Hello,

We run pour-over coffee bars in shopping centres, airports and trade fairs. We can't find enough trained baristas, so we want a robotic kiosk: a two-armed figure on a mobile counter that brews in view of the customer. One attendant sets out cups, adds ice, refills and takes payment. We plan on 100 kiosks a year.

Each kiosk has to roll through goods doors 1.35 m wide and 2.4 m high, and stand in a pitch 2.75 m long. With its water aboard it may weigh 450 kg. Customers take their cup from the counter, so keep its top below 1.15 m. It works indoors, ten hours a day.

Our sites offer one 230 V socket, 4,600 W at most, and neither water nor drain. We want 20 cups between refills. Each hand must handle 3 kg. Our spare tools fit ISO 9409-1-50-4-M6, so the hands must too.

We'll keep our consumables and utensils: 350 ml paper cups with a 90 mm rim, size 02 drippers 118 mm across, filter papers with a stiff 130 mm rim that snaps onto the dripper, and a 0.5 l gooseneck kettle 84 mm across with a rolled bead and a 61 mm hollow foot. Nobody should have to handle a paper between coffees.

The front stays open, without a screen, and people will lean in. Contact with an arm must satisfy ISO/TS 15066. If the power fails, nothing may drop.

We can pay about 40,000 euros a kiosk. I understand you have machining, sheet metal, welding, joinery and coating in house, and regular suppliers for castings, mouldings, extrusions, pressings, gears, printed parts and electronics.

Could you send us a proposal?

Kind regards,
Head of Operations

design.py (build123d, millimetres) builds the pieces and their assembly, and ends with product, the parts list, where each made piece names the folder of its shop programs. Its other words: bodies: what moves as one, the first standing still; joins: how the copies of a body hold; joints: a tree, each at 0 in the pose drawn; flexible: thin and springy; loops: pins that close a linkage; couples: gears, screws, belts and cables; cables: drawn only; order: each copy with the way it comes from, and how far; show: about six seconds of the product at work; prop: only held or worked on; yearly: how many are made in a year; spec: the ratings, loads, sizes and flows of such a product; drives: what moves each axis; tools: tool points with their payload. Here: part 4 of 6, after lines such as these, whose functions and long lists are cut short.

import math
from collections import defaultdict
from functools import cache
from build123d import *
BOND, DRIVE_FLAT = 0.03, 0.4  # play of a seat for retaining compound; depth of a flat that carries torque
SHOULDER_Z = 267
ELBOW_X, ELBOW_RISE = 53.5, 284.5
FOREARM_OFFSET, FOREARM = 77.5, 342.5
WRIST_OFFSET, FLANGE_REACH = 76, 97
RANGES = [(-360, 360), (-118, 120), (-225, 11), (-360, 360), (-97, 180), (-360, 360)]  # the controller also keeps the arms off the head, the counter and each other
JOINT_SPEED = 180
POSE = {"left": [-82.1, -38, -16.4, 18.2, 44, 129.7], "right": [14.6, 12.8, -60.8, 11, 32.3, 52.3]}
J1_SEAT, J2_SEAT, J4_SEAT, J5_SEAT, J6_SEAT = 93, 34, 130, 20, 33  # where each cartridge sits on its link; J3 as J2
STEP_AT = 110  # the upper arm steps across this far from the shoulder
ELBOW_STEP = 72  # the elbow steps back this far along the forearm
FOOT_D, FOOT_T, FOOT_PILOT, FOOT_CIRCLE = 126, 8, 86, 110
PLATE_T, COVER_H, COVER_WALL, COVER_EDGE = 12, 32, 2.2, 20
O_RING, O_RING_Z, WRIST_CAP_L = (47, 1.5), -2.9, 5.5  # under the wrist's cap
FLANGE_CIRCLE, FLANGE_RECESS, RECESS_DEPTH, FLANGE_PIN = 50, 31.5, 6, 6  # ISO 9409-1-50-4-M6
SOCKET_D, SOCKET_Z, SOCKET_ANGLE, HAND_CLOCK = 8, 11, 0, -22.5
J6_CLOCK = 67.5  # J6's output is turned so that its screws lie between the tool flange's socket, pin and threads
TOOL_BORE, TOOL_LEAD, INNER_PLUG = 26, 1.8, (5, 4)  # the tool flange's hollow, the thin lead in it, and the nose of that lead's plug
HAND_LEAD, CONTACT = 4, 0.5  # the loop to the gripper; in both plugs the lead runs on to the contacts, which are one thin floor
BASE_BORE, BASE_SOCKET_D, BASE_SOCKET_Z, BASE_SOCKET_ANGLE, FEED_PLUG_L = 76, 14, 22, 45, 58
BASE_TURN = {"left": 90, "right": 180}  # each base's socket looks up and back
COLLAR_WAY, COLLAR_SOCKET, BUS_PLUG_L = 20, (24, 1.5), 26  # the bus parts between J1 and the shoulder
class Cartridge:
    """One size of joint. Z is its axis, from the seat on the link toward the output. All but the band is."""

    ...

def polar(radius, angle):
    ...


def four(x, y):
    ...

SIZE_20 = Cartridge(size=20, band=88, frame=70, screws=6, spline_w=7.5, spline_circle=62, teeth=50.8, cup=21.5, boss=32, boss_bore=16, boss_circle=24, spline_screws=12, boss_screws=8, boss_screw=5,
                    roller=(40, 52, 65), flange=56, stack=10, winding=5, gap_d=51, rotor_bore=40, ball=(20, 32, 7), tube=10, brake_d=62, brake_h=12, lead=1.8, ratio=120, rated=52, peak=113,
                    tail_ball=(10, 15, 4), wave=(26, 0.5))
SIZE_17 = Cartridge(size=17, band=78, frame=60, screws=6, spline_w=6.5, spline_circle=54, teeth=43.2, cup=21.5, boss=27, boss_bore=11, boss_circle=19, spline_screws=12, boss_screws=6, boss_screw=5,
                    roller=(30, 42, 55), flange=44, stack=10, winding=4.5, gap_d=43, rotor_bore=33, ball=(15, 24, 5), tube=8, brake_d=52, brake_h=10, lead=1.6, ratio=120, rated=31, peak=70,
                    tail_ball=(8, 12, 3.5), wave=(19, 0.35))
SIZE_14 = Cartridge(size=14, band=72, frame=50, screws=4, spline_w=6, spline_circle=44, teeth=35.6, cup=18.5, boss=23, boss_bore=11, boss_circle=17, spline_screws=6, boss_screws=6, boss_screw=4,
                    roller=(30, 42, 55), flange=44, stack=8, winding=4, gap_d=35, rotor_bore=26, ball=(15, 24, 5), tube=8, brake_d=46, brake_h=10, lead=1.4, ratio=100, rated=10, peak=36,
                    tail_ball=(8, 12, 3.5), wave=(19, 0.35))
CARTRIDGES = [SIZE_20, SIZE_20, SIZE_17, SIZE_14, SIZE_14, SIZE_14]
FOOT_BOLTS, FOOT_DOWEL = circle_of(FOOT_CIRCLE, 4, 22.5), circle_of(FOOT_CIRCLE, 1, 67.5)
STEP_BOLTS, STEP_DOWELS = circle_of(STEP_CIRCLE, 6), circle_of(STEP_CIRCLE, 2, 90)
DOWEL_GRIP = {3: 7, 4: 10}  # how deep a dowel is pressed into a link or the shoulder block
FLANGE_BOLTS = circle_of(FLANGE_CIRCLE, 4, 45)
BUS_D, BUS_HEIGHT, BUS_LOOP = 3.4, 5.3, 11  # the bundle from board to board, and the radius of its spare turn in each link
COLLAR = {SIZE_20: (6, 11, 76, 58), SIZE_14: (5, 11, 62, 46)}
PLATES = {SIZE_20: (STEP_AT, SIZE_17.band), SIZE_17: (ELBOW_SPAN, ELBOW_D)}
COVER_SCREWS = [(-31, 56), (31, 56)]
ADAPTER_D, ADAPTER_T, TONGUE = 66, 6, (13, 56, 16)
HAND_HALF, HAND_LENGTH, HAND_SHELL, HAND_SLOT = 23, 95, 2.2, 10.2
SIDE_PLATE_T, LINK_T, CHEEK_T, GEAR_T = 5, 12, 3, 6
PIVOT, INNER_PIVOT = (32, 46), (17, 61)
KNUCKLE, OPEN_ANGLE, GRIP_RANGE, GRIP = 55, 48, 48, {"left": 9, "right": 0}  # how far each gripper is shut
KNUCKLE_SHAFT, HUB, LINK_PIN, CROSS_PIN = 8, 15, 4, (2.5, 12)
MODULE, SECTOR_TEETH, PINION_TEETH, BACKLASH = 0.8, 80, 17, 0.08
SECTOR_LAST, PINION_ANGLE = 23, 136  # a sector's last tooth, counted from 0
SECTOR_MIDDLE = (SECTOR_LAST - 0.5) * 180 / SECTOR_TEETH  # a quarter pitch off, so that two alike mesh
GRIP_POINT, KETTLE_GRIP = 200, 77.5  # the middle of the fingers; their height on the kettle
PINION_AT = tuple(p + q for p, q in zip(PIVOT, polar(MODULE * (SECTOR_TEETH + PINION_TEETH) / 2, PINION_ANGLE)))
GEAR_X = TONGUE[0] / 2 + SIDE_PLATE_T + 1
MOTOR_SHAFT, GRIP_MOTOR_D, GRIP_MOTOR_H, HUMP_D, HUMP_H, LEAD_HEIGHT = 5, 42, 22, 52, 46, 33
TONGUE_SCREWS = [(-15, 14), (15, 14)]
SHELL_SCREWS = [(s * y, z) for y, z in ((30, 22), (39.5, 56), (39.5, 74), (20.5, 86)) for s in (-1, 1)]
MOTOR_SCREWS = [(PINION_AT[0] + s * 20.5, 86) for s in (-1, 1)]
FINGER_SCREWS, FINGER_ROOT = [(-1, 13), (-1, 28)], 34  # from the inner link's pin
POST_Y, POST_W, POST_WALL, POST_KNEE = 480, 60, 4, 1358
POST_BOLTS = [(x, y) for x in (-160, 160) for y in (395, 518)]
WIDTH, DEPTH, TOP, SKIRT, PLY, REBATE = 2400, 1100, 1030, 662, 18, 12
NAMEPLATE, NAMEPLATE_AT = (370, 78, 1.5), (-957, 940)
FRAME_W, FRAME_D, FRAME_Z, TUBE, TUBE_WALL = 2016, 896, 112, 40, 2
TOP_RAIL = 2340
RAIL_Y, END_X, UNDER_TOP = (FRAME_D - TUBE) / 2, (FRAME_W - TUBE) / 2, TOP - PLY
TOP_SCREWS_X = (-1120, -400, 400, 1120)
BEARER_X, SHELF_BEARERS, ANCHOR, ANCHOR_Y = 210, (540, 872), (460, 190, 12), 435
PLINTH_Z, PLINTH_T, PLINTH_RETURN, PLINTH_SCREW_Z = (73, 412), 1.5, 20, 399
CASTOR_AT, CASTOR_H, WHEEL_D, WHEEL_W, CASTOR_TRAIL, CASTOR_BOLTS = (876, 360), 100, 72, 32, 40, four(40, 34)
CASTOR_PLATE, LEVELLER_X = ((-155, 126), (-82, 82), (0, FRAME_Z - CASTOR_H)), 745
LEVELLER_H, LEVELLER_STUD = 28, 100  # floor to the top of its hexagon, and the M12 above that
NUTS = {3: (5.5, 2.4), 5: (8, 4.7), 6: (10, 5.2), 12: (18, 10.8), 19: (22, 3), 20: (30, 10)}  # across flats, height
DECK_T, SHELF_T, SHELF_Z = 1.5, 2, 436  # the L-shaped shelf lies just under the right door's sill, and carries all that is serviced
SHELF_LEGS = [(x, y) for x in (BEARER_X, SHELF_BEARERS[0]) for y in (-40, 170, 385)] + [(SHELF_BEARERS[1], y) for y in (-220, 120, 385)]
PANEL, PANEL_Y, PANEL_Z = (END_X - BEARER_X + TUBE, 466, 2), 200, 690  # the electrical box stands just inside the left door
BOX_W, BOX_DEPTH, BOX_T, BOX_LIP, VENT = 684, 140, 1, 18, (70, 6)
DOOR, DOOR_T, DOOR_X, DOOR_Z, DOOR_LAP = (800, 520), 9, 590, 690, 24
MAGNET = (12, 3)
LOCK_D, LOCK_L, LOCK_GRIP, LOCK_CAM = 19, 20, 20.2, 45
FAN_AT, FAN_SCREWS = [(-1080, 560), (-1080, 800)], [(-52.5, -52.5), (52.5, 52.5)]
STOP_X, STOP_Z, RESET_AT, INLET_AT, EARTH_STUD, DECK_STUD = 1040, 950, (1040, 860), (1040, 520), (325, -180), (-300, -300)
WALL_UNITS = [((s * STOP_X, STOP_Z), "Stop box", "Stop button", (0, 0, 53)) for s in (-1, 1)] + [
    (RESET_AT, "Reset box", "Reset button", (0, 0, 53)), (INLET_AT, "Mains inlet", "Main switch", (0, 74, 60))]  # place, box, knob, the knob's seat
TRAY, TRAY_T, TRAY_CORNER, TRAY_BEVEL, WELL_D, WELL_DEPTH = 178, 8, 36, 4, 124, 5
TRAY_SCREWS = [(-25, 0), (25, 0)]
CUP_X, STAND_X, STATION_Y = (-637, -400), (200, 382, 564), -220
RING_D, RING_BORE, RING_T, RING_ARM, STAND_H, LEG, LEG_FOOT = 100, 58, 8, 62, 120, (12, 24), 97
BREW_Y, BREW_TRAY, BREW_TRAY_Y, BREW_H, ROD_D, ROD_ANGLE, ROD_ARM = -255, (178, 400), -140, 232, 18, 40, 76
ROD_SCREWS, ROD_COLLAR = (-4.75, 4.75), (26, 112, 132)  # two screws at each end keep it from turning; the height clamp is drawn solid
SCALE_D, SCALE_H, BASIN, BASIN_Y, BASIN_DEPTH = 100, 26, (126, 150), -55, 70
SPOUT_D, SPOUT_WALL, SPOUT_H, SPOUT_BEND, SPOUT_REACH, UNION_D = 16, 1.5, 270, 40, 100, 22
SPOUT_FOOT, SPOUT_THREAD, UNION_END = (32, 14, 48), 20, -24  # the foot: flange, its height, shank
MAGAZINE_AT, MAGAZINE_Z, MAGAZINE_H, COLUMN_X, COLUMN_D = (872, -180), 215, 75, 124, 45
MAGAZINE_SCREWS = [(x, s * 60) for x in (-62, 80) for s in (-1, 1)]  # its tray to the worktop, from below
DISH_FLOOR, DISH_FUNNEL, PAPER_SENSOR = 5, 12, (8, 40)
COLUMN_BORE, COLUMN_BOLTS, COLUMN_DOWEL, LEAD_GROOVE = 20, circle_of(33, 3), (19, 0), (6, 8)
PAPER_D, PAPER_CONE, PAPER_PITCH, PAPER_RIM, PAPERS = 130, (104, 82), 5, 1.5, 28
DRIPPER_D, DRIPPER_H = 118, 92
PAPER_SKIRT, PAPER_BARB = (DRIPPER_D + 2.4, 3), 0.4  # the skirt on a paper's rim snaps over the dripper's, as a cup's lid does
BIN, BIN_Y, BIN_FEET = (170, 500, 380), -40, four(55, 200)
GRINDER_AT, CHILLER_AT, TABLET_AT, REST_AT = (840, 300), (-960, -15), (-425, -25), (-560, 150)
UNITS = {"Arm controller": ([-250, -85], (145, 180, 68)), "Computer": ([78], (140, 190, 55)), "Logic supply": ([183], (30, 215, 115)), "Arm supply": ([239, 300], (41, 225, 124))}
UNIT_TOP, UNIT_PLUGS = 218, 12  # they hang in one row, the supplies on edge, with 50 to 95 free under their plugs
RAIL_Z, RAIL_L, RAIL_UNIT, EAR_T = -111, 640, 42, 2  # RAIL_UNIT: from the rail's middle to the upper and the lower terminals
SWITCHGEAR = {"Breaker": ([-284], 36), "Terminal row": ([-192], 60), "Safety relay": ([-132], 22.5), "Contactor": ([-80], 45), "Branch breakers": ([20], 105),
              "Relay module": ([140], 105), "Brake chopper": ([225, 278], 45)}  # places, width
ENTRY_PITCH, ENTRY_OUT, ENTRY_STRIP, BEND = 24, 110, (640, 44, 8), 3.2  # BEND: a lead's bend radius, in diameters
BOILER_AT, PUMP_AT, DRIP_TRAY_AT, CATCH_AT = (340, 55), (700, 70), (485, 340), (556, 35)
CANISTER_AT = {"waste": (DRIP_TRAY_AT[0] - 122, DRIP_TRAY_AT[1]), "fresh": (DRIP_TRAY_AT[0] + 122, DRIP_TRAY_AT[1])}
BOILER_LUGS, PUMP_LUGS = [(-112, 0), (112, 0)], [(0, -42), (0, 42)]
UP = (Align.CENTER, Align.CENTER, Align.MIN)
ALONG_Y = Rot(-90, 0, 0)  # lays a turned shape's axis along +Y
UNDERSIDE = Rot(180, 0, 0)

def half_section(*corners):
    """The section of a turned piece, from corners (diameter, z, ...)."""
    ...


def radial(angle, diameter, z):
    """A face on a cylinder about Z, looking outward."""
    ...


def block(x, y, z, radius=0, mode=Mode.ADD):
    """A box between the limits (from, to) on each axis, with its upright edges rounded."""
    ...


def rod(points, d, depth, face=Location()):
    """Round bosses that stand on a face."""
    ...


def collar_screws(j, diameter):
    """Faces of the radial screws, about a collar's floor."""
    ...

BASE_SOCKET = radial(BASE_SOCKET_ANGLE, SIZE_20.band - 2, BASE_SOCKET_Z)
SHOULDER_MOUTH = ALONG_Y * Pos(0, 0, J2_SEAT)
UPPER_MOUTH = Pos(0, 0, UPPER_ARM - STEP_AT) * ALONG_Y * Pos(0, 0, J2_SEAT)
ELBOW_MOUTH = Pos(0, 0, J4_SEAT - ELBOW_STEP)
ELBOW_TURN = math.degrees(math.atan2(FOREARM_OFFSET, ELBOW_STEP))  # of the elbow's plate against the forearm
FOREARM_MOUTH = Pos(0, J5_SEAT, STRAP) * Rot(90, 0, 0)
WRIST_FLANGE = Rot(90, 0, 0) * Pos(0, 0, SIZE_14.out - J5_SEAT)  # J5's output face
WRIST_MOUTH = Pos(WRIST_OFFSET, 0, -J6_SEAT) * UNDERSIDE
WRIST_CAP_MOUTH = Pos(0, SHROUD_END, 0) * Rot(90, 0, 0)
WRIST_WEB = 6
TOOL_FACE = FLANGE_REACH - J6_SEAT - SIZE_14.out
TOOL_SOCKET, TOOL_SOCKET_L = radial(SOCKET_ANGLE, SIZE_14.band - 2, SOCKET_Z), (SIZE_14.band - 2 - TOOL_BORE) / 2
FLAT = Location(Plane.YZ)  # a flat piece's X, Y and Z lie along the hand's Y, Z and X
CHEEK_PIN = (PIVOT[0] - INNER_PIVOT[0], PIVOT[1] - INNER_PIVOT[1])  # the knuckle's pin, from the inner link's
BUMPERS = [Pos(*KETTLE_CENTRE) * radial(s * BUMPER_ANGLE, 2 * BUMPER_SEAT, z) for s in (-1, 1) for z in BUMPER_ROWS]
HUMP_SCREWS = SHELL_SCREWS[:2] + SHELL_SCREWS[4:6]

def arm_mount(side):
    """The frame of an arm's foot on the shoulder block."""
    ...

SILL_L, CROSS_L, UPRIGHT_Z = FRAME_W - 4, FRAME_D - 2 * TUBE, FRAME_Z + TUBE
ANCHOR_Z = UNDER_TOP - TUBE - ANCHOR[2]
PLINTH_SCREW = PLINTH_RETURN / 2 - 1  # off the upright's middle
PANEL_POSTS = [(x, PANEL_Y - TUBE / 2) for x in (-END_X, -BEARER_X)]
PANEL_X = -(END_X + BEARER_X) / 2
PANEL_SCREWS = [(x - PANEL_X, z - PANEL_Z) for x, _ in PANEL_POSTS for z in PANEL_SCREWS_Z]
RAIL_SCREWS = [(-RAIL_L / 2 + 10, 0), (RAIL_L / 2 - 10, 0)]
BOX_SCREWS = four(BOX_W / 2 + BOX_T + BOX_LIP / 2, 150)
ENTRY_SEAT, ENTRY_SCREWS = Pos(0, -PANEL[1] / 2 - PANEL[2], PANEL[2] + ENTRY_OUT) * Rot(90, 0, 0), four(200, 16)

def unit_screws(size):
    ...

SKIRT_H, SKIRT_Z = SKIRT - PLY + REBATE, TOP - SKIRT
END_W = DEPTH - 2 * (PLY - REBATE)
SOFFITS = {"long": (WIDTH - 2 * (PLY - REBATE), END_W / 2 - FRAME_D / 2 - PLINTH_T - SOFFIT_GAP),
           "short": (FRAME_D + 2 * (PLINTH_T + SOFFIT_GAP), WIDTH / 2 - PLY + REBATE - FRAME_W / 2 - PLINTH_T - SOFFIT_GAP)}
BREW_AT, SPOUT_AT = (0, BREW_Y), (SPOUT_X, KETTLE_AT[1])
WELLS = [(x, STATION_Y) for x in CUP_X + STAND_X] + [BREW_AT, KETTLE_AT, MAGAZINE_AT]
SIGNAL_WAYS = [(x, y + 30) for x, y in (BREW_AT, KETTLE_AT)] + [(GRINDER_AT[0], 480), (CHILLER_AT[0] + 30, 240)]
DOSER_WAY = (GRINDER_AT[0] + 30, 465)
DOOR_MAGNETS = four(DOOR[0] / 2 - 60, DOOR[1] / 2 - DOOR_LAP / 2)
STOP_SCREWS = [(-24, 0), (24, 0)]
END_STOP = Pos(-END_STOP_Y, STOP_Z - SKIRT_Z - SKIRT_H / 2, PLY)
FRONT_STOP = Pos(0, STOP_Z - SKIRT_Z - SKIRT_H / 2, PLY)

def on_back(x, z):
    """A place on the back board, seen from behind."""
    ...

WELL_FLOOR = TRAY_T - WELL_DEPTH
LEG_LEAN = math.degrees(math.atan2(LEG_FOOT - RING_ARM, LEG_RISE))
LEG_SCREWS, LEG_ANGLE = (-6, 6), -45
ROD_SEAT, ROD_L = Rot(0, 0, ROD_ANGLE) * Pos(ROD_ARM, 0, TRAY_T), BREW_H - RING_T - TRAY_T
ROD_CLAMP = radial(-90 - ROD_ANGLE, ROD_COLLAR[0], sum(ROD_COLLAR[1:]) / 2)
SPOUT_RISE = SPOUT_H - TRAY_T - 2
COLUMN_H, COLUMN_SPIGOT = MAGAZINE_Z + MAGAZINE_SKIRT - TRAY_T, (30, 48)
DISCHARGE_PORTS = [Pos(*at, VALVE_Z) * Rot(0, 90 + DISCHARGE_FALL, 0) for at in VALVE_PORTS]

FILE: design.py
@cache
def make_dripper():
    with BuildPart() as dripper:  # a 51 degree cone with ribs
        revolve(half_section((40, 0), (40, -6), (52, -6), (52, 0), (94, 0), (94, 4), (48, 4), (46, 18), (112, DRIPPER_H - 4), (DRIPPER_D, DRIPPER_H - 2), (DRIPPER_D, DRIPPER_H),
                             (108, DRIPPER_H), (24, 4), (24, 0)), Axis.Z)
        with Locations((0, 0, 55)):
            with PolarLocations(40.4, 12):
                Box(2.6, 2.4, 66, rotation=(0, 25.3, 0))
    return dripper.part


@cache
def make_dripper_holder():
    with BuildPart() as holder:
        revolve(half_section((44, -6), (56, -6), (56, 0), (74, 0), (74, 6), (54, 6), (54, 33), (96, 33), (96, 62, "c", 2), (56, 62), (56, 50), (44, 40)), Axis.Z)
    return holder.part


def paper_rim(z):
    """The stiff rim and its skirt, from the cone outward and back."""
    (skirt, high), cone, face, bore = PAPER_SKIRT, PAPER_CONE[0] + 2, z + PAPER_RIM, DRIPPER_D + 0.2
    return [(cone, z), (PAPER_D, z), (PAPER_D, face), (skirt, face), (skirt, face + high), (bore + 0.4, face + high), (DRIPPER_D - 2 * PAPER_BARB, face + high - 0.7),
            (bore, face + high - 1), (bore, face), (cone, face)]


@cache
def make_paper():
    d, high = PAPER_CONE
    with BuildPart() as paper:
        revolve(half_section((0, high), (d, 0), *paper_rim(0)[1:], (0, high + 2)), Axis.Z)
    return paper.part


@cache
def make_papers():
    """Nested cones, point up."""
    (d, high), top = PAPER_CONE, (PAPERS - 1) * PAPER_PITCH + PAPER_RIM
    rims = [corner for z in range(0, PAPERS * PAPER_PITCH, PAPER_PITCH) for corner in paper_rim(z)]
    with BuildPart() as stack:
        revolve(half_section((0, high), (d, 0), *rims[1:], (10, top + high), (0, top + high + 2)), Axis.Z)
    return stack.part


@cache
def make_nut(d):
    flats, high = NUTS[d]
    with BuildPart() as nut:
        with BuildSketch():
            RegularPolygon(flats / 2, 6, major_radius=False)
            Circle(d / 2, mode=Mode.SUBTRACT)
        extrude(amount=high)
    return nut.part


@cache
def make_hose_union():
    """The spout's shank ends on its washer, at z = 0."""
    with BuildPart() as union:
        revolve(half_section((7, 0), (SPOUT_THREAD, 0), (SPOUT_THREAD, 10), (26, 10), (26, -4, "c", 2), (10, -4), (10, UNION_END, "c", 1), (7, UNION_END)), Axis.Z)
    return union.part


@cache
def make_lock_barrel():
    """The door's face is z = 0."""
    with BuildPart() as barrel:
        revolve(half_section((13.1, -LOCK_L), (LOCK_D, -LOCK_L), (LOCK_D, 0), (23, 0), (23, 2.5, "c", 1), (13.1, 2.5)), Axis.Z)
    return barrel.part


@cache
def make_lock_plug():
    with BuildPart() as plug:
        rod([(0, 0)], 13, 2.5 + LOCK_GRIP, Pos(0, 0, -LOCK_GRIP))
        block((-1.2, 1.2), (-3.9, 3.9), (-14, 2.5), mode=Mode.SUBTRACT)
    return plug.part


@cache
def make_lock_cam():
    with BuildPart() as cam:  # with its screw
        block((-8, LOCK_CAM), (-8, 8), (-LOCK_GRIP - 2, -LOCK_GRIP), 4)
        rod([(0, 0)], 9, 3.5, Pos(0, 0, -LOCK_GRIP - 5.5))
    return cam.part


@cache
def make_magnet():
    with BuildPart() as magnet:
        Cylinder(MAGNET[0] / 2, MAGNET[1], align=UP)
    return magnet.part


# ---------------------------------------------------------------- where everything goes, in the order of assembly

PLACES, BODIES = defaultdict(list), defaultdict(list, counter=[])
JOINS, ORDER, JOINTS, COUPLES, LOOPS, DRIVES, TOOLS, CABLES = ([] for _ in range(8))
X, Y, Z = Vector(1, 0, 0), Vector(0, 1, 0), Vector(0, 0, 1)
FACING_FRONT, FACING_BACK = Rot(90, 0, 0), Rot(0, 0, 180) * Rot(90, 0, 0)  # Y is up on both


def spot(frame, *point):
    return [round(v, 3) for v in (frame * Pos(*point)).position]


def way(frame, direction=Z):
    return [round(v, 5) for v in ((frame * Pos(direction)).position - frame.position).normalized()]


def newest(name):
    return f"{name}-{len(PLACES[name])}"


def place(name, at, body="counter"):
    PLACES[name].append(at)
    BODIES[body].append(newest(name))
    return newest(name)


def join(kind, first, *others):
    JOINS.extend([first, other, kind] for other in others)


class Bench:
    """A group that is built aside; without a name, the kiosk itself."""

    def __init__(self, name=None):
        self.name, self.steps = name, [] if name else ORDER

    def put(self, copies, direction, travel):
        self.steps.append({"put": copies, "from": list(direction), "travel": travel})
        return copies

    def steer(self, *moves):
        """The last step takes several straight moves, from its place outward."""
        self.steps[-1] = {"put": self.steps[-1]["put"], "path": [list(move) for move in moves]}

    def fit(self, name, at, travel, body="counter", direction=Z):
        """One copy, which comes from that direction of its own frame."""
        return self.put([place(name, at, body)], way(at, direction), travel)[0]

    def fit_all(self, name, face, points, travel, body="counter"):
        return self.put([place(name, face * Pos(*p), body) for p in points], way(face), travel)

    def take(self, group, direction, travel):
        ORDER.append({"group": group.name, "steps": group.steps})
        self.put([f"@{group.name}"], direction, travel)


def cable(d, *points, finish="black rubber"):
    """Through points (body, frame, place, direction)."""
    CABLES.append({"d": d, "finish": finish, "through": [[body, spot(frame, *at), way(frame, Vector(along))] for body, frame, at, along in points]})


def fixed(*points):
    return [("counter", Location(), at, along) for at, along in points]


def hinge(name, on, moves, frame, limits=None, **words):
    JOINTS.append({"name": name, "type": "hinge", "on": on, "moves": moves, "at": spot(frame, 0, 0, 0), "axis": way(frame), **({"range": limits} if limits else {}), **words})


def build_cartridge(bench, name, j, link, seat, face, still, turning):
    """One joint, on its link's seat. face is the output flange's, as the next link turns it."""
    rotor, n, out = f"{name} rotor", j.size, face * Pos(0, 0, -j.out)
    at, turned_at = (lambda z: seat * Pos(0, 0, z)), (lambda z: out * Pos(0, 0, z))
    back, (bearing_name, tail_name) = way(seat, -Z), ("6804", "6700") if n == 20 else ("6802", "MR128")

    def ball_bearing(on, z, direction):
        return on.put([place(f"Bearing {bearing_name} inner", at(z), rotor), place(f"Bearing {bearing_name} outer", at(z), still)], direction, 60)

    unit, roller = Bench(f"{name} cartridge"), f"Crossed roller {j.roller[0]}"
    housing = unit.fit("Wrist housing" if name.endswith("J5") else f"Joint housing {n}", seat, 10, still)
    inner, _ = unit.put([place(f"{roller} inner", turned_at(j.roller_z), turning), place(f"{roller} outer", at(j.roller_z), still)], way(seat), 25)
    flange = unit.fit(f"Output flange {n}", out, 35, turning)
    join("press", flange, inner)
    unit.fit(f"Clamp disc {n}", turned_at(j.boss_z), 30, turning, -Z)
    flexspline = unit.fit(f"Flexspline {n}", turned_at(j.boss_z), 30, turning, -Z)
    unit.fit_all(f"Screw M{j.boss_screw}x16", turned_at(j.boss_z - 3) * UNDERSIDE, j.boss_bolts, 45, turning)  # their friction holds 150, 90 and 50 N m
    tube = unit.fit(f"Cable tube {n}", turned_at(j.ring_z), 45, turning, -Z)
    join("press", tube, flange)
    unit.fit(f"Circular spline {n}", at(j.plate_z), 70, still, -Z)
    join("press", housing, *unit.put([place("Dowel 3x16", at(j.spline_seat - 11) * Pos(*p), still) for p in j.plate_dowels], back, 20))

    spindle = Bench(f"{name} spindle")  # both sealed bearings are pressed on by their inner rings
    shaft = spindle.fit(f"Rotor shaft {n}", seat, 10, rotor)
    magnets = spindle.fit(f"Rotor {n}", at(j.stack_z - 2), 60, rotor, -Z)
    rear_bearing, _ = ball_bearing(spindle, j.floor - j.ball[2], back)
    front_bearing, _ = ball_bearing(spindle, j.ball_z, way(seat))
    tail_inner, tail_outer = spindle.put([place(f"Bearing {tail_name} inner", turned_at(j.tail_z), turning), place(f"Bearing {tail_name} outer", at(j.tail_z), rotor)], back, 15)
    join("press", shaft, tail_outer)  # by its outer ring, with the shaft's bare nose on the anvil
    spindle.fit(f"Bearing plate {n}", at(j.plate_z), 30, still)
    generator = spindle.fit(f"Wave generator {n}", at(j.plate_z), 20, rotor)
    spindle.fit("Set screw M3x4", seat * radial(0, j.ball[0] - 1 - BOND, j.set_screw_z) * Pos(0, 0, 4 - DRIVE_FLAT), 8, rotor)
    join("press", generator, spindle.fit(f"Tube seal {j.tube}", at(j.tube_seal_z), 10, rotor))
    join("press", shaft, front_bearing, rear_bearing)
    join("glue", shaft, magnets)
    unit.take(spindle, back, 80)
    unit.fit_all("Screw M3x16", at(j.plate_z - 3.5) * UNDERSIDE, j.spline_bolts, 75, still)
    unit.fit(f"Wave washer {bearing_name}", at(j.back + 1), 30, still, -Z)  # it preloads both bearings

    motor = Bench(f"{name} stator")
    case = motor.fit(f"Motor case {n}", seat, 10, still)
    stator, *windings = motor.put([place(f"Stator {n}", at(j.stack_z), still), place(f"End winding {n}", at(j.stack_z + j.stack), still),
                                   place(f"End winding {n}", at(j.stack_z) * UNDERSIDE, still)], way(seat), 45)
    join("glue", stator, case)
    unit.take(motor, back, 70)
    unit.put([place(f"Brake {n}", at(j.back) * UNDERSIDE, still), place(f"Brake disc {n}", at(j.back) * UNDERSIDE, rotor)], back, 30)  # the disc slides on its flat
    join("glue", shaft, unit.fit(f"Motor encoder ring {n}", at(j.brake_z - 0.5) * UNDERSIDE, 15, rotor))
    # The tail bearing slid onto the tube with the spindle; now that the rotor is preloaded, a wicking retaining compound fixes its inner ring
    join("glue", tube, tail_inner, unit.fit(f"Output encoder ring {n}", turned_at(j.ring_z), 15, turning, -Z))
    unit.fit("Drive board", at(j.board_z) * UNDERSIDE, 15, still)
    unit.fit_all(f"Screw M2.5x{25 if n == 20 else 22}", at(j.board_z - j.board_t) * UNDERSIDE, j.board_bolts, 35, still)

    join("press", link, *bench.fit_all("Dowel 3x16", at(-DOWEL_GRIP[3]), j.seat_dowels, 15, still))
    bench.take(unit, way(seat), 75)
    cap = Bench(f"{name} cap")
    join("press", cap.fit(f"Bearing cap {n}", at(j.cap_z), 10, still), cap.fit(f"Shaft seal {j.flange}", at(j.cap_z + 1.5), 10, still))
    bench.take(cap, way(seat), 20)
    bench.fit_all(f"Screw M3x{45 if n == 14 else 50}", at(j.cap_z + j.cap), j.bolts, 65, still)
    bench.fit_all("Dowel 3x12", face * Pos(0, 0, -6), j.dowel, 15, turning)
    join("press", flange, BODIES[turning][-1])

    hinge(rotor, still, rotor, seat)
    DRIVES.append({"joint": name, "by": [stator, magnets], "rated": j.rated, "peak": j.peak, "speed": JOINT_SPEED, "brake": True})
    COUPLES.append({"follows": rotor, "drive": name, "ratio": j.ratio if name.endswith("J5") else -j.ratio, "between": [generator, flexspline], "unit": True})
    # The motor's three phases and the brake's pair
    for k, hole in enumerate(j.phase_holes, -1):
        x, y = polar(0.6 * j.lead, 120 * k)
        stops = [(j.lead_hole[0] + x, y, j.floor + 1), (j.lead_hole[0] + x, y, j.back), (hole[0], 2 * k, j.brake_z), (*hole, j.board_z)]
        cable(j.lead, *[(still, seat, stop, -Z) for stop in stops], finish="red plastic")
    for hole in j.brake_holes:
        cable(1, *[(still, seat, (*hole, z), -Z) for z in (j.brake_z, j.board_z)])


def bus_plug(body, seat, j, socket, along):
    return body, seat, (*j.sockets[socket], j.board_z - BUS_HEIGHT), along


def through_joint(j, seat, still, turning):
    """From a board's outgoing plug, through the hollow shaft."""
    x, y = j.sockets[1]
    return [bus_plug(still, seat, j, 1, (-x, -y, 0)), (still, seat, (0.6 * x, 0.6 * y, j.board_z - BUS_HEIGHT), (-x, -y, 0)),
            (still, seat, (0, 0, j.board_z + 5), Z), (turning, seat, (0, 0, j.out - 2), Z)]


def spare_turn(body, frame, start, along, toward, hand=1):
    """A loop in the bus, which pays out so that a cartridge is plugged in before it enters its link."""
    along, toward = Vector(along).normalized(), Vector(toward).normalized()
    points = []
    for k in range(7):
        c, s = polar(1, 60 * k)
        drift = along.cross(toward) * hand * (BUS_D + 0.6) * k / 6
        points.append((body, frame, tuple(Vector(start) + (along * s + toward * (1 - c)) * BUS_LOOP + drift), along * c + toward * s))
    return points


def spare_coil(body, frame, radius, start, end, heights):
    """Spare lead, coiled anticlockwise about Z. It ends on the axis, heading for the angle end. heights: at its start, where it turns inward, and at its end."""
    inward, points = end + 90, []
    for k in range(9):
        angle = start + (inward - start) * k / 8
        points.append(((*polar(radius, angle), heights[0] + (heights[1] - heights[0]) * k / 8), angle))
    for k in (1, 2):
        at = Vector(polar(radius / 2, inward)) + Vector(polar(radius / 2, inward + 90 * k))
        points.append(((at.X, at.Y, heights[1] + (heights[2] - heights[1]) * k / 2), inward + 90 * k))
    climb = [0] * 9 + [(heights[2] - heights[1]) / radius, 0]
    return [(body, frame, at, (*polar(1, angle + 90), up)) for (at, angle), up in zip(points, climb)]


def output_screws(bench, name, j, face, thickness, body):
    bench.fit_all(name, face * Pos(0, 0, thickness), j.out_bolts, 35, body)


def fit_collar(bench, j, face, body):
    bench.fit(f"Collar {j.size}", face, 20, body)
    output_screws(bench, "Screw M4x12", j, face, COLLAR[j][0], body)


def collar_fixing(bench, j, face, body):
    for screw in collar_screws(j, j.band):
        bench.fit(f"Sunk screw M4x{14 if j.size == 20 else 12}", face * Pos(0, 0, COLLAR[j][0]) * screw, 18, body)


def fit_link_plate(bench, j, face, name, casting, body):
    """The plate on a joint's flange, the casting under its far end, and the cover over both."""
    span, top = PLATES[j][0], PLATE_T - j.pilot
    bench.fit(f"Link plate {j.size}", face, 20, body)
    output_screws(bench, "Screw M4x16", j, face, top, body)
    pinned = Bench(f"{body} casting")
    join("press", pinned.fit(name, casting, 10, body), *pinned.fit_all("Dowel 4x18", face * Pos(0, span, -j.pilot - DOWEL_GRIP[4]), STEP_DOWELS, 15, body))
    bench.take(pinned, way(casting, -Y), 12)
    bench.fit_all("Screw M4x16", face * Pos(0, span, top - 4), STEP_BOLTS, 25, body)
    bench.fit(f"Link cover {j.size}", face * Pos(0, 0, -j.pilot), 25, body)
    bench.fit_all("Tapping screw 2.9x19", face * UNDERSIDE * Rot(0, 0, 180), COVER_SCREWS, 25, body)
    return [(body, face, (0, 16, 16), Y), (body, face, (0, span - 16, 16), Y), (body, face, (0, span, 0), -Z)]


def pin_across(bench, face, body, *through):
    join("press", bench.fit("Spring pin", face, HUB + 2, body), *through)


def build_hand(side, hand, body):
    bench, flat, half = Bench(f"{side} gripper"), hand * FLAT, TONGUE[0] / 2
    sides = [flat * Pos(0, 0, half), flat * Rot(0, 180, 0) * Pos(0, 0, half)]
    shut = GRIP[side]
    plates = [Bench(f"{side} gripper plate {k}") for k in (1, 2)]
    plate_copies = []
    for group, frame in zip(plates, sides):
        plate_copies.append(group.fit("Side plate", frame, 10, body))
        join("press", plate_copies[-1], *group.put([place("Knuckle bush", frame * Pos(s * PIVOT[0], PIVOT[1]), body) for s in (-1, 1)], way(frame, -Z), 10))
    motor_at, pinion_body = sides[0] * Pos(*PINION_AT, SIDE_PLATE_T), f"{side} pinion"
    bench.take(plates[1], way(sides[1]), 15)
    pins = bench.fit_all("Dowel 4x22", flat * Pos(0, 0, -11), [(s * INNER_PIVOT[0], INNER_PIVOT[1]) for s in (-1, 1)], 25, body)
    shafts = []
    for s, jaw, label in ((1, flat, "first"), (-1, flat * Rot(0, 180, 0), "second")):
        knuckle, link, finger = (f"{side} {label} {part}" for part in ("knuckle", "link", "finger"))
        tip, swing = jaw * Pos(*INNER_PIVOT) * Pos(*polar(KNUCKLE, OPEN_ANGLE + shut)), Pos(0, 0, -LINK_T / 2) * Rot(0, 0, OPEN_ANGLE + shut - 90)
        group = Bench(f"{side} {label} jaw")
        bar = group.fit("Knuckle", jaw * Pos(*PIVOT) * swing, 10, knuckle)
        axle = flat * Pos(s * PIVOT[0], PIVOT[1]) * Rot(0, 0, s * (OPEN_ANGLE + shut - 90))
        shafts.append((group.fit("Knuckle shaft", axle, 25, knuckle), axle, knuckle))
        pin_across(group, axle * radial(0, 0, 0), knuckle, bar, shafts[-1][0])
        cheeks = [group.fit("Cheek", tip * Pos(0, 0, half), 10, finger)]
        cheek_pins = group.put([place("Dowel 4x18", tip * Pos(*p, -9), finger) for p in ((0, 0), CHEEK_PIN)], way(tip), 25)
        group.fit("Inner link", jaw * Pos(*INNER_PIVOT) * swing, 20, link, -Z)
        tool = group.fit("Kettle finger" if side == "left" else "Dripper finger", tip, 30, finger, Y)
        for seat in BUMPERS if side == "left" else ():
            join("press", tool, group.fit("Bumper", tip * seat, 10, finger, -Z))
        cheeks.append(group.fit("Cheek", tip * Pos(0, 0, -half - CHEEK_T), 20, finger, -Z))
        for cheek in cheeks:
            join("press", cheek, *cheek_pins)
        group.fit_all("Screw M3x22", tip * Pos(0, 0, half + CHEEK_T), FINGER_SCREWS, 30, finger)
        group.put([place("Nut M3", tip * Pos(*p, -half - CHEEK_T) * UNDERSIDE, finger) for p in FINGER_SCREWS], way(tip, -Z), 10)
        bench.take(group, way(flat), 35)
        name = f"{side} grip" if s == 1 else knuckle
        hinge(name, body, knuckle, jaw * Pos(*PIVOT), [-shut, GRIP_RANGE - shut] if s == 1 else None)
        hinge(link, body, link, jaw * Pos(*INNER_PIVOT))
        hinge(finger, knuckle, finger, tip * Pos(*CHEEK_PIN))
        LOOPS.append({"between": [link, finger], "at": spot(tip, 0, 0, 0), "axis": way(tip)})
    bench.take(plates[0], way(flat), 20)
    for plate in plate_copies:
        join("press", plate, *pins)
    sectors = []
    for s, (shaft, axle, knuckle) in zip((1, -1), shafts):
        sectors.append(bench.fit("Sector", axle * Pos(0, 0, GEAR_X) * Rot(0, 0, 90 + 90 * s - SECTOR_MIDDLE), 10, knuckle))
        pin_across(bench, axle * radial(90, 0, GEAR_X + GEAR_T / 2), knuckle, sectors[-1], shaft)
    drive = Bench(f"{side} gear motor")
    rolled = 90 + OPEN_ANGLE + shut - SECTOR_MIDDLE - PINION_ANGLE  # the first sector's first tooth, past the pinion
    in_mesh = motor_at * Pos(0, 0, 1) * Rot(0, 0, PINION_ANGLE + 180 + (180 - rolled * SECTOR_TEETH) / PINION_TEETH)
    motor, motor_shaft = drive.put([place("Grip motor", motor_at, body), place("Grip motor shaft", in_mesh, pinion_body)], way(flat), 10)
    pinion = drive.fit("Pinion", in_mesh, 15, pinion_body, -Z)
    join("glue", pinion, motor_shaft)
    bench.take(drive, way(flat), 15)
    bench.fit_all("Screw M3x8", sides[0] * Pos(0, 0, SIDE_PLATE_T + 3), MOTOR_SCREWS, 40, body)
    hinge(pinion_body, body, pinion_body, motor_at)
    COUPLES.append({"follows": f"{side} second knuckle", "drive": f"{side} grip", "ratio": 1, "between": sectors[::-1]})
    COUPLES.append({"follows": pinion_body, "drive": f"{side} grip", "ratio": -SECTOR_TEETH / PINION_TEETH, "between": [pinion, sectors[0]]})
    DRIVES.append({"joint": f"{side} grip", "by": [motor, motor_shaft], "rated": 3.8, "peak": 7.5, "speed": 60})
    return bench

def build_arm(kiosk, side):
    base, q = arm_mount(side), POSE[side]
    body = ["counter", *(f"{side} {link}" for link in ("shoulder", "upper arm", "elbow", "forearm", "wrist", "hand"))]
    x4, z3 = ELBOW_X + FOREARM_OFFSET, SHOULDER_Z + ELBOW_RISE
    z5 = z3 - FOREARM
    axes = [Location(), Pos(0, 0, SHOULDER_Z) * ALONG_Y, Pos(ELBOW_X, 0, z3) * ALONG_Y, Pos(x4, 0, z5) * UNDERSIDE, Pos(x4, 0, z5) * ALONG_Y,
            Pos(x4 + WRIST_OFFSET, 0, z5) * UNDERSIDE]
    link = [base]
    for k, axis in enumerate(axes):
        hinge(f"{side} J{k + 1}", body[k], body[k + 1], link[k] * axis, [round(end - q[k], 1) for end in RANGES[k]])
        link.append(link[k] * axis * Rot(0, 0, q[k]) * axis.inverse())
    lean = Pos(0, 0, SHOULDER_Z) * Rot(0, math.degrees(math.atan2(ELBOW_X, ELBOW_RISE)), 0)
    on_flange = ALONG_Y * Rot(0, 0, 180) * Pos(0, 0, J2_SEAT + SIZE_20.out)
    shoulder, upper = link[1] * Pos(0, 0, SHOULDER_Z), link[2] * lean * Pos(0, 0, STEP_AT)
    down = Pos(x4, 0, z3 - ELBOW_STEP) * Rot(0, 180, 0)
    elbow, wrist = link[3] * down, link[5] * Pos(x4, 0, z5)
    faces = [link[1] * Pos(0, 0, J1_SEAT + SIZE_20.out), link[2] * lean * on_flange, link[3] * Pos(ELBOW_X, 0, z3) * Rot(0, 180 - ELBOW_TURN, 0) * on_flange,
             link[4] * down * ELBOW_MOUTH * Pos(0, 0, SIZE_14.out), wrist * WRIST_FLANGE,
             link[6] * Pos(x4, 0, z5) * WRIST_MOUTH * Pos(0, 0, SIZE_14.out) * Rot(0, 0, J6_CLOCK)]
    forearm = faces[3] * Pos(0, 0, sum(COLLAR[SIZE_14][:2]))
    foot = base * Rot(0, 0, BASE_TURN[side])
    seats = [foot * Pos(0, 0, J1_SEAT), shoulder * SHOULDER_MOUTH, upper * UPPER_MOUTH, elbow * ELBOW_MOUTH, forearm * FOREARM_MOUTH * Rot(0, 0, 180), wrist * WRIST_MOUTH]
    joint = lambda bench, k, on: build_cartridge(bench, f"{side} J{k + 1}", CARTRIDGES[k], on, seats[k], faces[k], body[k], body[k + 1])

    arm = Bench(f"{side} arm")
    joint(arm, 1, arm.fit("Shoulder", shoulder, 10, body[1]))
    over_upper = fit_link_plate(arm, SIZE_20, faces[1], "Upper arm", upper, body[2])
    joint(arm, 2, newest("Upper arm"))
    over_elbow = fit_link_plate(arm, SIZE_17, faces[2], "Elbow", elbow, body[3])
    joint(arm, 3, newest("Elbow"))
    fit_collar(arm, SIZE_14, faces[3], body[4])
    arm.fit("Forearm", forearm, 20, body[4])
    collar_fixing(arm, SIZE_14, faces[3], body[4])
    joint(arm, 4, newest("Forearm"))
    casting = arm.fit("Wrist", wrist, 45, body[5], -Y)
    output_screws(arm, "Screw M4x12", SIZE_14, faces[4], WRIST_WEB, body[5])
    cap, mouth = Bench(f"{side} wrist cap"), wrist * WRIST_CAP_MOUTH
    plug, seal = cap.fit("Wrist cap", mouth, 10, body[5]), cap.fit("O-ring", mouth * Pos(0, 0, O_RING_Z), 10, body[5], -Z)
    join("press", seal, plug, casting)
    arm.take(cap, way(mouth), 10)
    joint(arm, 5, casting)
    tool, hand = faces[5], faces[5] * Pos(0, 0, TOOL_FACE) * Rot(0, 0, HAND_CLOCK)
    flange = arm.fit("Tool flange", tool, 15, body[6])
    output_screws(arm, "Screw M4x12", SIZE_14, tool, 6, body[6])
    socket = arm.fit("Tool socket", tool * TOOL_SOCKET, 15, body[6])
    inner_plug = tool * TOOL_SOCKET * Pos(0, 0, -TOOL_SOCKET_L) * UNDERSIDE
    join("press", socket, flange, arm.fit("Inner plug", inner_plug, 6, body[6]))  # through the flange's open face
    arm.steer(Vector(way(inner_plug)) * 8, Vector(way(tool)) * 20)
    adapter = Bench(f"{side} adapter")
    join("press", adapter.fit("Hand adapter", hand, 10, body[6]), adapter.fit("Dowel 6x12", hand * Pos(FLANGE_CIRCLE / 2, 0, -7), 15, body[6], -Z))
    arm.take(adapter, way(hand), 15)
    arm.fit_all("Sunk screw M6x14", hand * Pos(0, 0, ADAPTER_T), FLANGE_BOLTS, 20, body[6])
    arm.take(build_hand(side, hand, body[6]), way(hand), 25)
    for turn in (0, 180):
        arm.fit_all("Sunk screw M4x10", hand * FLAT * Rot(0, turn, 0) * Pos(0, 0, TONGUE[0] / 2 + SIDE_PLATE_T), TONGUE_SCREWS, 15, body[6])
    for name, shell, screws in (("Hand back", hand * FLAT, HUMP_SCREWS), ("Hand face", hand * FLAT * Rot(0, 180, 0), SHELL_SCREWS)):
        arm.fit(name, shell, 50, body[6])
        for at in screws:
            arm.fit("Screw M2.5x14", shell * Pos(*at, HAND_HALF - 2), 20, body[6])
    join("press", socket, arm.fit("Tool plug", tool * TOOL_SOCKET, 10, body[6]))  # it is screwed on by its own nut
    # Stretched out with this load, J1 and J2 hold 69 N m, J3 38 and J4 and J5 11.5, which is over rated: it is for passing through full reach,
    # and for standing there only on the brakes. The reducers allow 64, 51 and 14 on average over a cycle.
    # With the full kettle the joints hold 49, 24 and 5 at most, which is under their rated torques.
    TOOLS.append({"on": flange, "at": spot(hand, 0, 0, GRIP_POINT), "payload_kg": 3})

    # The bus, from board to board
    leave = lambda k: through_joint(CARTRIDGES[k], seats[k], body[k], body[k + 1])
    arrive = lambda k, along: bus_plug(body[k], seats[k], CARTRIDGES[k], 0, along)
    collar_plug = faces[0] * Pos(0, 0, COLLAR[SIZE_20][0] + 1)
    toward_plug = math.degrees(math.atan2(*Cartridge.sockets[0][::-1]))
    into_plug = (*Cartridge.sockets[0], 0)
    cable(BUS_D, (body[0], foot * BASE_SOCKET, (0, 0, -8), -Z), *spare_coil(body[0], foot, 23, BASE_SOCKET_ANGLE + 25, toward_plug + 360, (20, 13, 23)), arrive(0, into_plug))
    cable(BUS_D, *leave(0)[:-1], (body[1], faces[0], (0, 0, 0), Z))
    cable(BUS_D, (body[1], collar_plug, (0, 0, BUS_PLUG_L), Z), *spare_turn(body[1], shoulder, (0, 0, -80), Z, X, -1), (body[1], shoulder, (4, -27, -46), (0.1, -0.3, 1)),
          arrive(1, -Y))
    cable(BUS_D, *leave(1), *over_upper, (body[2], upper, (0, 24, 0), -Y), *spare_turn(body[2], upper, (-6, -10, 45), Z, X, -1), (body[2], upper, (4, -23, 115), Z), arrive(2, -Y))
    cable(BUS_D, *leave(2), *over_elbow, *spare_turn(body[3], elbow, (0, 54, 0), -Y, -Z), arrive(3, -Y))
    cable(BUS_D, *leave(3), (body[4], forearm, (0, 0, -2), Z), (body[4], forearm, (0, 20, 27), (0, 0.87, 0.5)), (body[4], forearm, (-4, 53, 55), (-0.15, 0.58, 0.81)),
          *spare_turn(body[4], forearm, (-11, 67, 100), (0, 0.2, 1), X), arrive(4, -Y))
    behind = SIZE_14.board_z - BUS_HEIGHT
    cable(BUS_D, *leave(4), (body[5], wrist, (0, -27, 0), -Y), (body[5], wrist, (11, -38, 0), X), (body[5], wrist, (36, -29, 8), (0.8, 0.55, 0.45)),
          *spare_coil(body[5], seats[5], 22, 200, toward_plug + 360, (behind - 4, behind - 4, behind - 2)), arrive(5, into_plug))
    outward = SOCKET_ANGLE + 130
    cable(TOOL_LEAD, *leave(5)[:-1], (body[6], tool, (*polar(-1, outward), -5), Z), (body[6], tool, (*polar(4, outward), 3), (*polar(1, outward + 20), 0.5)),
          *spare_coil(body[6], tool, TOOL_BORE / 2 - 1.1, outward + 75, SOCKET_ANGLE + 360, (5, 7.5, SOCKET_Z)), *[(body[6], inner_plug, (0, 0, z), -Z) for z in (7, CONTACT - INNER_PLUG[1])])
    cable(HAND_LEAD, *[(body[6], tool * TOOL_SOCKET, (0, 0, z), Z) for z in (2 + CONTACT, 22)], (body[6], hand, (84, 28, 4), (0.3, -0.2, 1)), (body[6], hand, (58, 14, 27), (-1, -0.4, 0.1)),
          (body[6], hand, (LEAD_HEIGHT, PINION_AT[0], PINION_AT[1] - HUMP_D / 2 - 3), Z), (body[6], hand, (LEAD_HEIGHT, PINION_AT[0], PINION_AT[1] - GRIP_MOTOR_D / 2), Z))

    socketed = Bench(f"{side} base")
    base_copy = socketed.fit("Arm base", foot, 10)
    join("press", base_copy, socketed.fit("Base socket", foot * BASE_SOCKET, 15))
    join("press", "Shoulder block-1", *kiosk.fit_all("Dowel 4x18", foot * Pos(0, 0, -DOWEL_GRIP[4]), FOOT_DOWEL, 15))
    kiosk.take(socketed, way(foot), 15)
    kiosk.fit_all("Screw M5x16", foot * Pos(0, 0, FOOT_T), FOOT_BOLTS, 25)
    joint(kiosk, 0, base_copy)
    kiosk.fit("Collar socket", faces[0], 10, body[1])
    fit_collar(kiosk, SIZE_20, faces[0], body[1])
    feed_plug = foot * BASE_SOCKET * Pos(0, 0, 2)
    kiosk.fit("Feed plug", feed_plug, 15)
    return arm, faces[0], collar_plug, feed_plug


def build_frame():
    """Welded as one, then powder coated."""
    frame, along_x, along_y = Bench("frame"), Rot(0, 90, 0), ALONG_Y
    tube = lambda name, at, direction: frame.put([place(name, at)], direction, 60)[0]
    low, high = FRAME_Z + TUBE / 2, UNDER_TOP - TUBE / 2
    sills = [tube("Sill", Pos(-SILL_L / 2, s * RAIL_Y, low) * along_x, Z) for s in (-1, 1)]
    crosses = lambda z, *more: [tube("Cross tube", Pos(x, -CROSS_L / 2, z) * along_y, Z) for x in (-END_X, -BEARER_X, BEARER_X, *more, END_X)]
    lower = crosses(low, *SHELF_BEARERS)
    for sill in sills:
        join("weld", sill, *lower)
    for x, y in four(*CASTOR_AT):
        join("weld", frame.fit("Castor plate", Pos(x, y, CASTOR_H) * Rot(0, 0, 180 * (x < 0)), 20, direction=-Z), sills[y > 0], lower[-(x > 0)])
    corners = [(-END_X, -RAIL_Y, 0), (END_X, -RAIL_Y, 90), (END_X, RAIL_Y, 180), (-END_X, RAIL_Y, 270), (0, -RAIL_Y, 0)]
    uprights = [tube("Upright", Pos(x, y, UPRIGHT_Z) * Rot(0, 0, turn), Z) for x, y, turn in corners]
    prop = tube("Back upright", Pos(0, RAIL_Y, UPRIGHT_Z), Z)
    join("weld", sills[0], uprights[0], uprights[1], uprights[4])
    join("weld", sills[1], uprights[2], uprights[3], prop)
    posts = [tube("Upright", Pos(*at, UPRIGHT_Z), Z) for at in PANEL_POSTS]
    deck = frame.fit("Deck", Pos(0, 0, UPRIGHT_Z), 900)
    legs = frame.fit_all("Shelf leg", Pos(0, 0, UPRIGHT_Z + DECK_T), SHELF_LEGS, 60)
    join("weld", deck, *sills, *legs)
    join("weld", frame.fit("Shelf", Pos(0, 0, SHELF_Z), 60), *legs)
    anchor = frame.fit("Anchor plate", Pos(0, ANCHOR_Y, ANCHOR_Z), 30)
    rails = [tube("Top rail", Pos(-TOP_RAIL / 2, s * RAIL_Y, high) * Rot(90, 0, 0) * along_x, Z) for s in (-1, 1)]
    join("weld", rails[0], uprights[0], uprights[1], uprights[4])
    join("weld", rails[1], uprights[2], uprights[3])
    upper = crosses(high)
    for rail in rails:
        join("weld", rail, *upper)
    for post, *ends in zip(posts, lower, upper):
        join("weld", post, *ends)
    join("weld", anchor, prop, rails[1], upper[1], upper[2])
    return frame


def bolt_through(bench, face, grip):
    bench.fit("Screw M5x10", face, 15)
    bench.fit("Nut M5", face * Pos(0, 0, -grip) * UNDERSIDE, 15)


def build_counter(kiosk):
    kiosk.take(build_frame(), Z, 100)
    for k, (x, y) in enumerate(four(*CASTOR_AT), 1):
        axle = Pos(x - CASTOR_TRAIL, y, WHEEL_D / 2) * ALONG_Y
        kiosk.put([place("Castor top", Pos(x, y, CASTOR_H - 4)), place("Castor fork", Pos(x, y, 0), f"fork {k}"), place("Castor wheel", axle, f"wheel {k}")], -Z, 30)
        hinge(f"swivel {k}", "counter", f"fork {k}", Pos(x, y, CASTOR_H))
        hinge(f"wheel {k}", f"fork {k}", f"wheel {k}", axle)
        kiosk.fit_all("Screw M8x12", Pos(x, y, CASTOR_H - 4) * UNDERSIDE, CASTOR_BOLTS, 20)
    # The feet stand raised. On site each is wound down to the floor and locked by its nut, which no joint lists
    for k, at in enumerate(four(LEVELLER_X, CASTOR_AT[1]), 1):
        leveller, raised = Bench(f"foot {k}"), Pos(*at, CASTOR_H - NUTS[12][1])
        leveller.fit("Levelling foot", raised, 10)
        leveller.fit("Nut M12", raised, LEVELLER_STUD + 5)
        kiosk.take(leveller, -Z, LEVELLER_STUD)
    join("press", "Anchor plate-1", kiosk.fit("Post bush", Pos(0, POST_Y, ANCHOR_Z), 20, direction=-Z))
    deck_top = UPRIGHT_Z + DECK_T
    bolt_through(kiosk, Pos(*DECK_STUD, deck_top), DECK_T)
    for name, at, lugs in (("Boiler", BOILER, BOILER_LUGS), ("Pump", PUMP, PUMP_LUGS)):  # with the canisters lifted out, both are unscrewed and drawn out through the door
        kiosk.fit(name, at, 20)
        kiosk.fit_all("Tapping screw 4.2x13", at * Pos(0, 0, 3), lugs, 20)
    for port in DISCHARGE_PORTS:
        join("crimp", kiosk.fit("Discharge pipe", BOILER * port, 20), "Boiler-1")  # the union's nut closes a ferrule
    pan = kiosk.fit("Catch pan", Pos(*CATCH_AT, SHELF_TOP), 300, direction=Y)
    join("rests", pan, "Shelf-1")
    join("clamp", pan, kiosk.fit("Float switch", CATCH_FLOAT, 20, direction=Y))
    kiosk.steer(Y * 11, Z * 80)
    drip_tray = kiosk.fit("Drip tray", Pos(*DRIP_TRAY_AT, SHELF_TOP), 20)
    for thing in (drip_tray, kiosk.fit("Waste bin", Pos(MAGAZINE_AT[0], BIN_Y, SHELF_TOP), 20)):
        join("rests", thing, "Shelf-1")
    for at in CANISTER_AT.values():
        join("rests", kiosk.fit("Canister", Pos(*at, SHELF_TOP + 1), 25), drip_tray)

    electrics, panel = Bench("electrical panel"), Pos(PANEL_X, PANEL_Y, PANEL_Z) * FACING_BACK
    electrics.fit("Electrical panel", panel, 10)
    on_panel = lambda x, z: panel * Pos(-x, z, PANEL[2])
    for name, (places, size) in UNITS.items():
        for x in places:
            at = on_panel(x, UNIT_TOP - size[1] / 2)
            electrics.fit(name, at, 20)
            electrics.fit_all("Tapping screw 4.2x13", at * Pos(0, 0, EAR_T), unit_screws(size), 20)
    rail = electrics.fit("DIN rail", on_panel(0, RAIL_Z), 20)
    for at in RAIL_SCREWS:
        bolt_through(electrics, on_panel(0, RAIL_Z) * Pos(*at, 1), PANEL[2] + 1)
    bolt_through(electrics, panel * Pos(*EARTH_STUD, PANEL[2]), PANEL[2])
    for x, name in sorted(((x, name) for name, (places, _) in SWITCHGEAR.items() for x in places), reverse=True):
        join("clamp", rail, electrics.fit(name, on_panel(x, RAIL_Z), RAIL_L, direction=X))
    electrics.fit("Cable entry", panel * ENTRY_SEAT, 20)
    electrics.fit_all("Tapping screw 4.2x16", panel * ENTRY_SEAT * Pos(0, 0, ENTRY_STRIP[2]), ENTRY_SCREWS, 20)
    kiosk.take(electrics, Y, 50)
    kiosk.fit_all("Tapping screw 4.2x13", on_panel(0, 0), PANEL_SCREWS, 150)
    kiosk.fit("Electrical cover", on_panel(0, 0), 160)
    kiosk.fit_all("Tapping screw 4.2x13", on_panel(0, 0) * Pos(0, 0, BOX_T), BOX_SCREWS, 20)

    for turn in (0, 180):
        front, end = Rot(0, 0, turn) * Pos(0, -FRAME_D / 2, 0), Rot(0, 0, turn - 90) * Pos(0, -FRAME_W / 2, 0)
        kiosk.fit("Plinth front", front * Pos(0, 0, PLINTH_Z[0]), 40, direction=-Y)
        kiosk.fit("Plinth end", end * Pos(0, 0, sum(PLINTH_Z) / 2) * FACING_FRONT, 20)
        for face, half in ((front, END_X), (end, RAIL_Y)):
            kiosk.fit_all("Tapping screw 4.2x13", face * Pos(0, -PLINTH_T, PLINTH_SCREW_Z) * FACING_FRONT, [(s * (half - PLINTH_SCREW), 0) for s in (-1, 1)], 20)
    kiosk.fit_all("Post spacer", Pos(0, 0, ANCHOR_Z + ANCHOR[2]), POST_BOLTS, 60)

    top = Bench("worktop")
    worktop = top.fit("Worktop", Pos(0, 0, UNDER_TOP), 10)
    wells = build_stations(top)
    for bore, ways in ((4, [*SIGNAL_WAYS[:2], DOSER_WAY, TABLET_AT]), (8, SIGNAL_WAYS[2:])):
        join("press", worktop, *top.fit_all(f"Cable bush {bore}", Pos(0, 0, UNDER_TOP), ways, 30))
    kiosk.take(top, Z, 120)
    for s in (-1, 1):
        kiosk.fit_all("Wood screw 4x55", Pos(0, s * RAIL_Y, UNDER_TOP - TUBE) * UNDERSIDE, [(x, 0) for x in TOP_SCREWS_X], 60)
    middle = SKIRT_Z + SKIRT_H / 2
    left_end, right_end = (Rot(0, 0, turn) * Pos(0, PLY - WIDTH / 2, middle) * FACING_FRONT for turn in (-90, 90))
    stop_end, stop = Bench("left end"), left_end * END_STOP
    ends = [stop_end.fit("Left end board", left_end, 10), kiosk.fit("End board", right_end, 30)]
    stop_end.put([place("Stop box", stop), place("Stop button", stop * Pos(*WALL_UNITS[0][3]))], -X, 20)
    stop_end.fit_all("Screw M4x25", stop * Pos(0, 0, -PLY) * UNDERSIDE, STOP_SCREWS, 30)
    kiosk.take(stop_end, -X, 30)
    join("glue", worktop, *ends)
    back, behind = Bench("back board"), Pos(0, DEPTH / 2 - PLY, middle) * FACING_BACK
    back_board = back.fit("Back board", behind, 10)
    for at in FAN_AT:
        back.fit("Fan", behind * Pos(*on_back(*at)) * UNDERSIDE, 20)
        back.fit_all("Wood screw 4x40", behind * Pos(*on_back(*at), -25) * UNDERSIDE, [(x, -y) for x, y in FAN_SCREWS], 45)
    for at, box, knob, seat in WALL_UNITS:
        outside = behind * Pos(*on_back(*at), PLY)
        back.put([place(box, outside), place(knob, outside * Pos(*seat))], Y, 20)
        back.fit_all("Screw M4x25", outside * Pos(0, 0, -PLY) * UNDERSIDE, STOP_SCREWS, 30)
    doors = [behind * Pos(*on_back(s * DOOR_X, DOOR_Z), PLY - DOOR_T) for s in (-1, 1)]
    catches = [back.fit_all("Magnet", door * Pos(0, 0, -MAGNET[1]), DOOR_MAGNETS, 20) for door in doors]
    join("glue", back_board, *sum(catches, []))
    kiosk.take(back, Y, 50)
    fore, ahead = Bench("front board"), Pos(0, PLY - DEPTH / 2, middle) * FACING_FRONT
    front_board, stop = fore.fit("Front board", ahead, 10), ahead * FRONT_STOP
    fore.put([place("Stop box", stop), place("Stop button", stop * Pos(*WALL_UNITS[0][3]))], -Y, 20)
    fore.fit_all("Screw M4x25", stop * Pos(0, 0, -PLY) * UNDERSIDE, STOP_SCREWS, 30)
    kiosk.take(fore, -Y, 30)
    for board in (front_board, back_board):
        join("glue", board, worktop, *ends)
    for s, board, end in zip((-1, 1), (front_board, back_board), ends):
        join("glue", kiosk.fit("Long soffit", Pos(0, s * (END_W - SOFFITS["long"][1]) / 2, SKIRT_Z), 30, direction=-Z), board, *ends)
        join("glue", kiosk.fit("Short soffit", Pos(s * (SOFFITS["long"][0] - SOFFITS["short"][1]) / 2, 0, SKIRT_Z) * Rot(0, 0, 90), 30, direction=-Z), end)
    join("glue", front_board, kiosk.fit("Nameplate", Pos(NAMEPLATE_AT[0], -DEPTH / 2, NAMEPLATE_AT[1]) * FACING_FRONT, 10))
    return wells, list(zip(doors, catches))


def build_stations(top):
    """Each station is built aside, then bedded in silicone and screwed to the worktop."""
    kinds = ["cup"] * len(CUP_X) + ["stand"] * len(STAND_X) + ["brew", "spout", "magazine"]
    wells = []
    for k, (kind, at) in enumerate(zip(kinds, WELLS), 1):
        station, base = Bench(f"{kind} station {k}"), Pos(*at, TOP)
        tray = station.fit(f"{kind.capitalize()} tray", base, 10)
        if kind == "stand":
            turned_base = base * Rot(0, 0, LEG_ANGLE)
            station.put([place("Stand leg", turned_base * Pos(LEG_FOOT, 0, TRAY_T) * Rot(0, -LEG_LEAN, 0))], Z, 20)
            station.fit_all("Sunk screw M4x14", turned_base * UNDERSIDE, [(LEG_FOOT, y) for y in LEG_SCREWS], 20)
            station.fit("Stand ring", turned_base * Pos(0, 0, STAND_H - RING_T), 20)
            station.fit_all("Sunk screw M4x14", turned_base * Pos(0, 0, STAND_H), [(RING_ARM, y) for y in LEG_SCREWS], 20)
        if kind == "brew":
            turned_base, screws = base * Rot(0, 0, ROD_ANGLE), [(ROD_ARM, y) for y in ROD_SCREWS]
            station.fit("Brew rod", base * ROD_SEAT, 20)
            station.fit_all("Sunk screw M4x14", turned_base * UNDERSIDE, screws, 20)
            station.fit("Button screw M6x10", base * ROD_SEAT * ROD_CLAMP, 15)
            station.fit("Brew ring", turned_base * Pos(0, 0, BREW_H - RING_T), 20)
            station.fit_all("Sunk screw M4x14", turned_base * Pos(0, 0, BREW_H), screws, 20)
        if kind == "magazine":
            column = station.fit("Column", base * Pos(COLUMN_X, 0, TRAY_T), 20)
            station.fit_all("Sunk screw M6x20", base * Pos(COLUMN_X, 0) * UNDERSIDE, COLUMN_BOLTS, 25)
            join("press", column, station.fit("Dowel 3x12", base * Pos(COLUMN_X, 0, TRAY_T + COLUMN_H - 6) * Pos(*COLUMN_DOWEL), 15))
        top.take(station, Z, 20)
        join("glue", tray, "Worktop-1")
        if kind == "magazine":
            top.fit_all("Screw M4x25", base * Pos(0, 0, -PLY) * UNDERSIDE, MAGAZINE_SCREWS, 30)
            join("glue", tray, top.fit("Paper sensor", base * Pos(0, 0, DISH_FLOOR), 30, direction=-Z))
        else:
            top.fit_all("Wood screw 4x16", base * Pos(0, 0, WELL_FLOOR), TRAY_SCREWS, 25)
        wells.append((kind, tray, base))
    spout, foot_at = Bench("spout"), Pos(*SPOUT_AT, TOP + TRAY_T)
    foot, tube = spout.fit("Spout foot", foot_at, 10), spout.fit("Spout", foot_at * Pos(0, 0, 2), 20)
    join("weld", foot, tube)  # TIG
    join("crimp", tube, spout.fit("Nozzle", foot_at * Pos(-SPOUT_REACH, 0, 2 + SPOUT_RISE), 20, direction=-X))  # its nut closes a ferrule
    top.take(spout, Z, 55)
    top.fit("Spout nut", Pos(*SPOUT_AT, UNDER_TOP) * UNDERSIDE, 30)
    top.fit("Hose union", foot_at * Pos(0, 0, -SPOUT_FOOT[2]), 15, direction=-Z)
    join("glue", wells[5][1], top.fit("Rinser", Pos(0, BASIN_Y, TOP + TRAY_T), 100))  # bedded in silicone
    return wells
